**Indoor support insulator for 35 kV busbars**

**Who needs it and why**
- Builders of air-insulated switchgear need a rigid post that holds a busbar off the earthed frame and insulates it.
- It must hold the bar through a short circuit and need only wiping and inspection at service.

**Fit**
- Top of post 320 mm above the frame; at most 170 mm across.
- At most 6.5 kg, so that one fitter can hold it in place.
- Top: flat copper bar, 80 x 10 mm, with three 11 mm holes in a row along it, 23 mm apart. M10 bolts enter the post by 15 to 19 mm. Some panels leave a bolt out.
- Foot: flat steel frame with a 26 mm centre hole for an M24 bolt, entering 32 to 36 mm, and two 11 mm holes for M10 bolts, entering 15 to 19 mm. These two are 66 mm apart, in line with the top row. All three are always fitted.

**Loads**
- Fault current 80 kA peak, phases 460 mm apart, posts up to 2 m apart.
- The force acts across the bar; near bends it can act along it.

**Electrical**
- Highest system voltage 40.5 kV, 50 Hz.
- Withstand 95 kV for one minute and 185 kV lightning impulse.
- Partial discharge below 10 pC, also with a top bolt missing.

**Environment**
- Indoors, -25 to 90 °C, light dust, occasional condensation.

**Making**
- 20,000 a year.
- The maker moulds insulating parts and turns metal ones.
- Four moulding presses are free, about 6,000 hours a year each. Tools have no sliding cores.

---

**What a short circuit does to the post**

Two phases 0.46 m apart at 80 kA push each other with 2 x 10⁻⁷ x 80,000² / 0.46 = 2.8 kN per metre. With posts 2 m apart, the middle support of a two-span bar takes 1.25 x 2 x 2.8 = 7.0 kN. The middle of the bar lies 5 mm above the post, so the moment at the frame is 7.0 x 0.325 = 2.3 kN m. That is the push on a bar at rest. Over 2 m this bar swings sideways at about 50 Hz, in step with the fault, and can load the post with well over 8 kN.

For now I design for 8 kN at the top face, which gives 8 x 0.32 = 2.56 kN m, from any side. The weight of the bar is trivial beside this.

The voltage to earth is 40.5 / √3 = 23.4 kV. All of it lies across the post, through the solid and along the surface.

**One solid casting, with metal only where bolts go**

A porcelain post with cemented metal caps is the classic answer. This body holds about 2.8 litres, which in porcelain at 2.4 kg per litre is 6.7 kg before any caps, already over the limit. Caps 35 mm tall at each end would also cut the air path from 320 to 250 mm.

I choose epoxy filled with silica flour, cast round threaded brass inserts. The metal stays inside the ends, so the air keeps the full 320 mm. Brass taps well, and its thermal expansion is closer to that of the resin than steel's.

Injection-moulded thermoplastic loses because a solid core 80 to 100 mm thick would sink and form voids.

**A core that grows with the moment**

The core tapers from 100 mm at the foot to 80 mm at the top. A full 100 mm section at the foot sees 2,560,000 / 98,200 = 26 MPa. If the inserts carry nothing and the force acts along their row, it sees 29 MPa. Filled epoxy breaks at about 110 MPa in bending. Close to the outer foot inserts I expect about 40 MPa, an estimate to be tested.

A straight 80 mm core cannot hold the foot inserts, whose outer edges lie 40.75 mm from the axis. A straight 100 mm core adds about 0.4 kg and takes up to 9 mm from the projection of the upper sheds.

**A longer path for damp dust**

A smooth post has 320 mm of surface path. For light dirt I want at least 16 mm per kV, or 648 mm. Fourteen sheds at a pitch of 19.7 mm give about 758 mm.

They alternate. The large ones fall from 150 to 132 mm across and the small ones from 129 to 114 mm. Fourteen large sheds would give more path, but their rims would be only about 15 mm apart, face to face, and drops could bridge them. Alternating leaves about 34 mm between large rims. Seven large sheds alone, with the same taper, would have to reach about 176 mm at the foot for the same path, which is over the width limit.

Each shed is a wedge with a 2.5 mm rim radius and 3 mm root radii. The flanks slope 9° on large sheds and 14° on small ones, so both faces release from the mould.

**Holding the foot down**

The foot can only push on the frame, so the bolts must supply all the pull. If the resin's push is centred 32 mm off the axis, they pull 2,560 / 0.032 = 80 kN. I size the centre insert to take that alone.

It is 38 mm across and 66 mm long, with three ring grooves 2.5 mm deep. Under a groove the brass is a ring of 33 by 24 mm, or 403 mm², at 199 MPa. C360 yields at about 290 MPa. A preload of 50 kN also gives about 50 x 0.2 = 10 kN of friction against sliding.

The two M10 bolts stop the post from turning. A force across the bar pulls on them least. A force along the bar loads the far one with an estimated 24 kN. An insert 13.5 mm across has 65 mm² of wall round the thread and would see 372 MPa. At 15.5 mm the wall is 110 mm² and sees 218 MPa, or about 250 MPa where the knurl cuts in.

**Three live threads in a narrow top**

The top inserts are 13.5 mm across and 50 mm long. At the given pitch this leaves 9.5 mm of resin between them and 10.2 mm to the side of the core. If one bolt takes the full 8 kN, the mean pressure on the resin is 8,000 / (13.5 x 50) = 12 MPa. At the mouth a stiff insert presses about four times as hard, so the tension in the resin beside it has yet to be worked out.

All the inserts have domed tips and rounded groove lips, which keep the field down. Between the top centre tip and the foot centre tip lie 320 - 50 - 66 = 204 mm of solid resin, a mean of 0.11 kV/mm in service. Each tip also lies level with the root of a shed.

**The insert without a bolt**

An insert without a bolt could float at its own voltage and spark to the bar. One brass block with three threads would cure that, but it needs milling and rounding on every edge, and it puts a long stiff body into shrinking resin.

Instead, a straight 2 mm copper wire is soldered through the three tips, 42 mm below the top face. There it cuts neither the threaded wall nor the waist behind it, which take the bolt's pull. It is 58 mm long and ends 0.75 mm inside the outer faces, so solder can cover the ends smoothly.

**Three fast moulds instead of a hall of slow ones**

Vacuum casting with about eight hours in the mould would need 20,000 x 8 / 6,000 = 27 moulds. Automatic pressure gelation feeds resin under pressure into a hot steel mould. At an estimated 40 minutes a cycle, three moulds do the work.

The mould parts through the axis, leaving a fine seam 0.15 mm high down two sides. End plates hold the inserts by their threads, so no sliding core is needed.

The inserts are turned, knurled and tapped from 14, 16 and 40 mm brass bar, and domed in a second set-up. The top ones then go to a drill jig for the wire's hole. The threads are blind, which keeps resin out. M10 has 20 mm of full thread and M24 has 36 mm, with run-out for the tap beyond. The wire is bought in coil, straightened and cut. The switchgear builder supplies all bolts.

**Order of assembly**

1. Blast and degrease the inserts.
2. Set the top three in a spacing jig, push the wire through and solder it with tin-silver, which melts above the cure temperature. Smooth the joints and wash off the flux.
3. Preheat the inserts and screw all six to the end plates.
4. Close the mould, fill it, and hold the pressure until the resin gels.
5. Free the inserts, open the mould, trim, post-cure and cool slowly.
6. Gauge the threads, then test continuity between the top inserts, withstand voltage and partial discharge.

**Check against the brief**

- Height: met, 320 mm.
- Width: met, 150.3 mm over the seam, of 170 mm allowed.
- Mass: met, 4.9 kg of resin and 0.6 kg of metal make 5.5 kg; the limit is 6.5 kg.
- Bolts and hole patterns: met; the rows are pitched at 23 and 66 mm, and 20 and 36 mm of full thread cover the longest bolts, 19 and 36 mm.
- Short-circuit force: not yet shown. The 8 kN I design for covers the 7.0 kN of a bar at rest, but not its swing, and the resin's stress beside the inserts has yet to be worked out; to be tested to breakage in both directions.
- 95 kV, 185 kV and partial discharge, also with a top bolt missing: to be tested.
- -25 to 90 °C: to be tested by thermal cycling, with a bending test on warm posts.
- Light dust with occasional condensation: the path exceeds my 648 mm, but withstand on a dusty, dewed post is to be tested.
- Only wiping and inspection at service: not yet shown; the bolts' tightness is to be measured after the thermal cycling.
- 20,000 a year on four presses: three moulds by estimate; cycle time to be tested.

Weak spots:

- The surface path is 18.7 mm per kV. That suits light dust, but falls short of the 20 mm per kV (810 mm) I would want in a dirtier or damper room. Large sheds about 4.5 mm deeper would close the gap, at the price of more mass and longer rims to chip.
- Only 7.9 mm of resin covers the outer foot inserts between the two lowest sheds, and 6.25 mm parts them from the centre insert. They are earthed and the field there is weak, but the resin is highly stressed. Its stress from load and shrinkage must be worked out before release. If it is too high, a wider foot would thicken the cover, and a slimmer centre insert of stronger metal would widen the gap.
- The outer foot inserts have the thinnest margin in the metal, about 250 against 290 MPa, on an estimated load. That load must be calculated, and the brass bar bought with a certified yield strength, as 290 MPa is only typical.
- The wire cannot be reached after casting, so a bad joint scraps the post.

To the buyer: the model that follows still has the core and inserts sized for 8 kN. It should not be released until the force of the swinging bar is worked out by IEC 60865-1 and both are strengthened to take it, which may cost mass and width.

design.py (build123d, millimetres) builds the pieces and their assembly, and ends with product, the parts list, where each made piece names the folder of its shop programs. Its other words: joins: how the copies of a body hold; order: each copy with the way it comes from, and how far; stands: false if it is held, hung or bolted down; mounted: what a wall, door or bench holds; part_of: the larger machine; in_place: wound, tied or threaded where it sits; carries: the load of its use; yearly: how many are made in a year; spec: the ratings, loads, sizes and flows of such a product; tools: tool points with their payload.

FILE: design.py
"""35 kV indoor post insulator: a tapered epoxy body with 14 sheds, cast round turned brass bushes."""
from math import radians, sin, tan
from types import SimpleNamespace

from build123d import *


# Body
HEIGHT = 320
FOOT_D = 100
TOP_D = 80
END_EDGE_R = 1.5
SHEDS = 14  # large and small in turn, from the foot up
SHED_MARGIN = 32  # from each end face to the middle of the nearest shed
SHED_PITCH = (HEIGHT - 2 * SHED_MARGIN) / (SHEDS - 1)
LARGE_SHED = SimpleNamespace(lowest_d=150, step=3, flank_angle=9)
SMALL_SHED = SimpleNamespace(lowest_d=129, step=2.5, flank_angle=14)
RIM_R = 2.5
ROOT_R = 3
SEAM_WIDTH = 0.4
SEAM_HEIGHT = 0.15

# Blind threads
M10 = SimpleNamespace(d=10, pitch=1.5, depth=20, drill_depth=27)  # ISO 261, for the busbar's bolts and the frame's side bolts
M24 = SimpleNamespace(d=24, pitch=3, depth=36, drill_depth=50)  # ISO 261, for the frame's centre bolt, which also earths
TAP_LEAD = 2.5  # pitches of run-out past the depth of full thread
MOUTH_CHAMFER = 0.25
DRILL_ANGLE = 118

# Cast-in bushes; places along them count from the mouth.
# Ring grooves take the pull and a diamond knurl the torque; its band is drawn plain
SMALL_BUSH = SimpleNamespace(thread=M10, d=13.5, length=50, knurl=(4, 26), grooves=(36,), groove_r=6, groove_depth=1.75)
FOOT_BUSH = SimpleNamespace(thread=M10, d=15.5, length=50, knurl=(4, 26), grooves=(36,), groove_r=6, groove_depth=1.75)
BASE_BUSH = SimpleNamespace(thread=M24, d=38, length=66, knurl=(4, 16), grooves=(22, 32, 42), groove_r=3, groove_depth=2.5)
LIP_R = 1.5  # rounds the grooves' edges against discharge and cracks

# Top: three M10 in a row
TOP_SPACING = 46  # of the outer pair, as on indoor posts to IEC 60273
TOP_PLACES = [Location((0, side * TOP_SPACING / 2, HEIGHT), (180, 0, 0)) for side in (-1, 0, 1)]

# A wire soldered through their solid tips keeps a bush without a bolt at the bar's potential; its ends lie sunk in the outer two.
LINK_D = 2
LINK_HOLE_D = 2.1
LINK_LENGTH = 58
LINK_DEPTH = 42  # under the top face
LINK_PLACE = Location((0, 0, HEIGHT - LINK_DEPTH))

# Foot: the central M24 of IEC 60273, and two M10 that keep the post from turning on the frame.
# They lie along the bar, where its short-circuit force pulls on them least.
FOOT_SPACING = 66
FOOT_PLACES = [Location((0, side * FOOT_SPACING / 2, 0)) for side in (-1, 1)]


def tap_depth(thread):
    return thread.depth + TAP_LEAD * thread.pitch


def point_length(drill_d):
    return drill_d / 2 / tan(radians(DRILL_ANGLE / 2))


def tapped_hole(thread):
    """The room of a countersunk blind thread, mouth down on z = 0."""
    r, drill_d = thread.d / 2, thread.d - thread.pitch
    with BuildPart() as hole:
        with BuildSketch(Plane.XZ):
            Polygon((0, 0), (r + MOUTH_CHAMFER, 0), (r, MOUTH_CHAMFER), (r, tap_depth(thread)),
                    (drill_d / 2, tap_depth(thread)), (drill_d / 2, thread.drill_depth),
                    (0, thread.drill_depth + point_length(drill_d)), align=None)
        revolve(axis=Axis.Z)
    return hole.part


def bush_blank(size):
    """The outside of a bush, with ring grooves and a domed tip, mouth down on z = 0."""
    r = size.d / 2
    with BuildPart() as blank:
        with BuildSketch(Plane.XZ) as section:
            with BuildLine():
                side = Polyline((0, size.length), (0, 0), (r, 0), (r, size.length - r))
                RadiusArc(side @ 1, side @ 0, -r)
            make_face()
            with Locations([(r - size.groove_depth + size.groove_r, z) for z in size.grooves]):
                Circle(size.groove_r, mode=Mode.SUBTRACT)
            fillet(section.vertices().filter_by(lambda v: size.knurl[1] < v.Y < size.grooves[-1] + size.groove_r), LIP_R)
        revolve(axis=Axis.Z)
    return blank.part


def tapped_bush(size):
    with BuildPart() as bush:
        add(bush_blank(size))
        add(tapped_hole(size.thread), mode=Mode.SUBTRACT)
    return bush.part


def make_small_insert():
    with BuildPart() as insert:
        add(tapped_bush(SMALL_BUSH))
        with BuildSketch(Plane.XZ), Locations((0, LINK_DEPTH)):
            Circle(LINK_HOLE_D / 2)
        extrude(amount=SMALL_BUSH.d, both=True, mode=Mode.SUBTRACT)
    return insert.part


def make_foot_insert():
    return tapped_bush(FOOT_BUSH)


def make_base_insert():
    return tapped_bush(BASE_BUSH)


def make_bonding_link():
    with BuildPart() as link:
        with BuildSketch(Plane.XZ):
            Circle(LINK_D / 2)
        extrude(amount=LINK_LENGTH / 2, both=True)
    return link.part


def make_body():
    with BuildPart() as body:
        # Tapered core with wedge-shaped sheds, rounded at rim and root
        with BuildSketch(Plane.XZ) as section:
            Polygon((0, 0), (FOOT_D / 2, 0), (TOP_D / 2, HEIGHT), (0, HEIGHT), align=None)
            for n in range(SHEDS):
                shed = SMALL_SHED if n % 2 else LARGE_SHED
                flank = radians(shed.flank_angle)
                apex = (shed.lowest_d - shed.step * (n // 2)) / 2 - RIM_R + RIM_R / sin(flank)
                with Locations((0, SHED_MARGIN + n * SHED_PITCH)):
                    Polygon((0, -apex * tan(flank)), (apex, 0), (0, apex * tan(flank)), align=None)
            fillet(section.vertices().filter_by(lambda v: TOP_D / 2 < v.X < FOOT_D / 2), ROOT_R)
            fillet(section.vertices().filter_by(lambda v: v.X > FOOT_D / 2 + ROOT_R), RIM_R)
            for end in (0, -1):
                fillet(section.vertices().group_by(Axis.Y)[end].sort_by(Axis.X)[-1], END_EDGE_R)
        revolve(axis=Axis.Z)
        # Seam down both sides, where the mould halves meet
        with BuildSketch(Plane.XZ):
            offset(section.sketch_local, SEAM_HEIGHT)
            with Locations((0, HEIGHT / 2)):
                Rectangle(2 * LARGE_SHED.lowest_d, HEIGHT - 2 * END_EDGE_R, mode=Mode.INTERSECT)
            mirror(about=Plane.YZ)
        extrude(amount=SEAM_WIDTH / 2, both=True)
        # Room of the cast-in bushes and their link
        add(bush_blank(BASE_BUSH), mode=Mode.SUBTRACT)
        with Locations(FOOT_PLACES):
            add(bush_blank(FOOT_BUSH), mode=Mode.SUBTRACT)
        with Locations(TOP_PLACES):
            add(bush_blank(SMALL_BUSH), mode=Mode.SUBTRACT)
        with Locations(LINK_PLACE):
            add(make_bonding_link(), mode=Mode.SUBTRACT)
    return body.part


if __name__ == "__main__":
    assembly = Compound(children=[
        Location() * make_body(),  # Body-1
        Location() * make_base_insert(),  # Base insert-1
        *[place * make_foot_insert() for place in FOOT_PLACES],  # Foot insert
        *[place * make_small_insert() for place in TOP_PLACES],  # Small insert
        LINK_PLACE * make_bonding_link(),  # Bonding link-1
    ])

BENDING_LOAD = 8000  # newtons, sideways at the top
TOP_INSERTS = [f"Small insert-{n + 1}" for n in range(len(TOP_PLACES))]
FOOT_PAIR = [f"Foot insert-{n + 1}" for n in range(len(FOOT_PLACES))]
FOOT_INSERTS = ["Base insert-1", *FOOT_PAIR]


def tapped(thread):
    return {"male": False, "d": thread.d, "pitch": thread.pitch, "from": [0, 0, 0], "to": [0, 0, thread.depth]}


product = {
    "name": "35 kV epoxy post insulator",
    "yearly": 20000,
    "part_of": "40.5 kV air-insulated switchgear",
    "pieces": {
        "Body": {"folder": "body", "material": "cast epoxy", "finish": "#96382a plastic"},  # silica-filled and post-cured
        "Base insert": {"folder": "base_insert", "material": "brass C360", "finish": "brass", "threads": [tapped(M24)]},
        "Small insert": {"folder": "small_insert", "material": "brass C360", "finish": "brass", "threads": [tapped(M10)]},
        "Foot insert": {"folder": "foot_insert", "material": "brass C360", "finish": "brass", "threads": [tapped(M10)]},
        "Bonding link": {"folder": "bonding_link", "material": "copper ETP", "finish": "copper"},
    },
    "joins": [
        *[["Body-1", insert, "overmould"] for insert in [*TOP_INSERTS, "Bonding link-1", *FOOT_INSERTS]],
        *[["Bonding link-1", insert, "solder"] for insert in TOP_INSERTS],  # tin-silver solder, filled smooth over the wire's ends; flux washed off
    ],
    "order": [
        {"put": TOP_INSERTS},  # all inserts are screwed to the end plates of the mould
        {"put": ["Bonding link-1"], "from": [0, 1, 0], "travel": TOP_SPACING + SMALL_BUSH.d},  # soldered in a spacing jig, outside the mould
        {"put": FOOT_INSERTS, "from": [0, 0, -1], "travel": BASE_BUSH.length},
        {"put": ["Body-1"], "in_place": "poured"},  # fed under pressure into the shut, hot mould
    ],
    "stands": False,  # bolted to the switchgear frame
    "mounted": FOOT_INSERTS,  # the installer's bolts hold the inserts; the resin foot only bears on the frame
    "carries": [{"on": TOP_INSERTS, "newtons": BENDING_LOAD, "way": [1, 0, 0]}],
    "spec": {
        "size": [LARGE_SHED.lowest_d, LARGE_SHED.lowest_d, HEIGHT],
        "mates": [["Base insert-1", f"M{M24.d}"], *[[insert, f"M{M10.d}"] for insert in TOP_INSERTS + FOOT_PAIR]],
        "loads": [{"on": TOP_INSERTS[1], "newtons": BENDING_LOAD, "way": [0, 1, 0], "at": [0, 0, HEIGHT]}],  # all of it on the centre bolt
        "swap": {"pull": [0, 0, 1], "grip": "Body-1", "release": "bolts", "live": False, "tools": True},  # the installer's bolts; the bar comes off first
        "volts": 40500, "hz": 50, "bil_kv": 185,  # highest voltage between phases; 23.4 kV lies across the post
        "amps": 1250, "ka": 31.5,  # the busbar's ratings; the post conducts no load current
        "watts_lost": 0.01, "cooling": "AN", "ip": 0, "grams": 5500,
    },
}
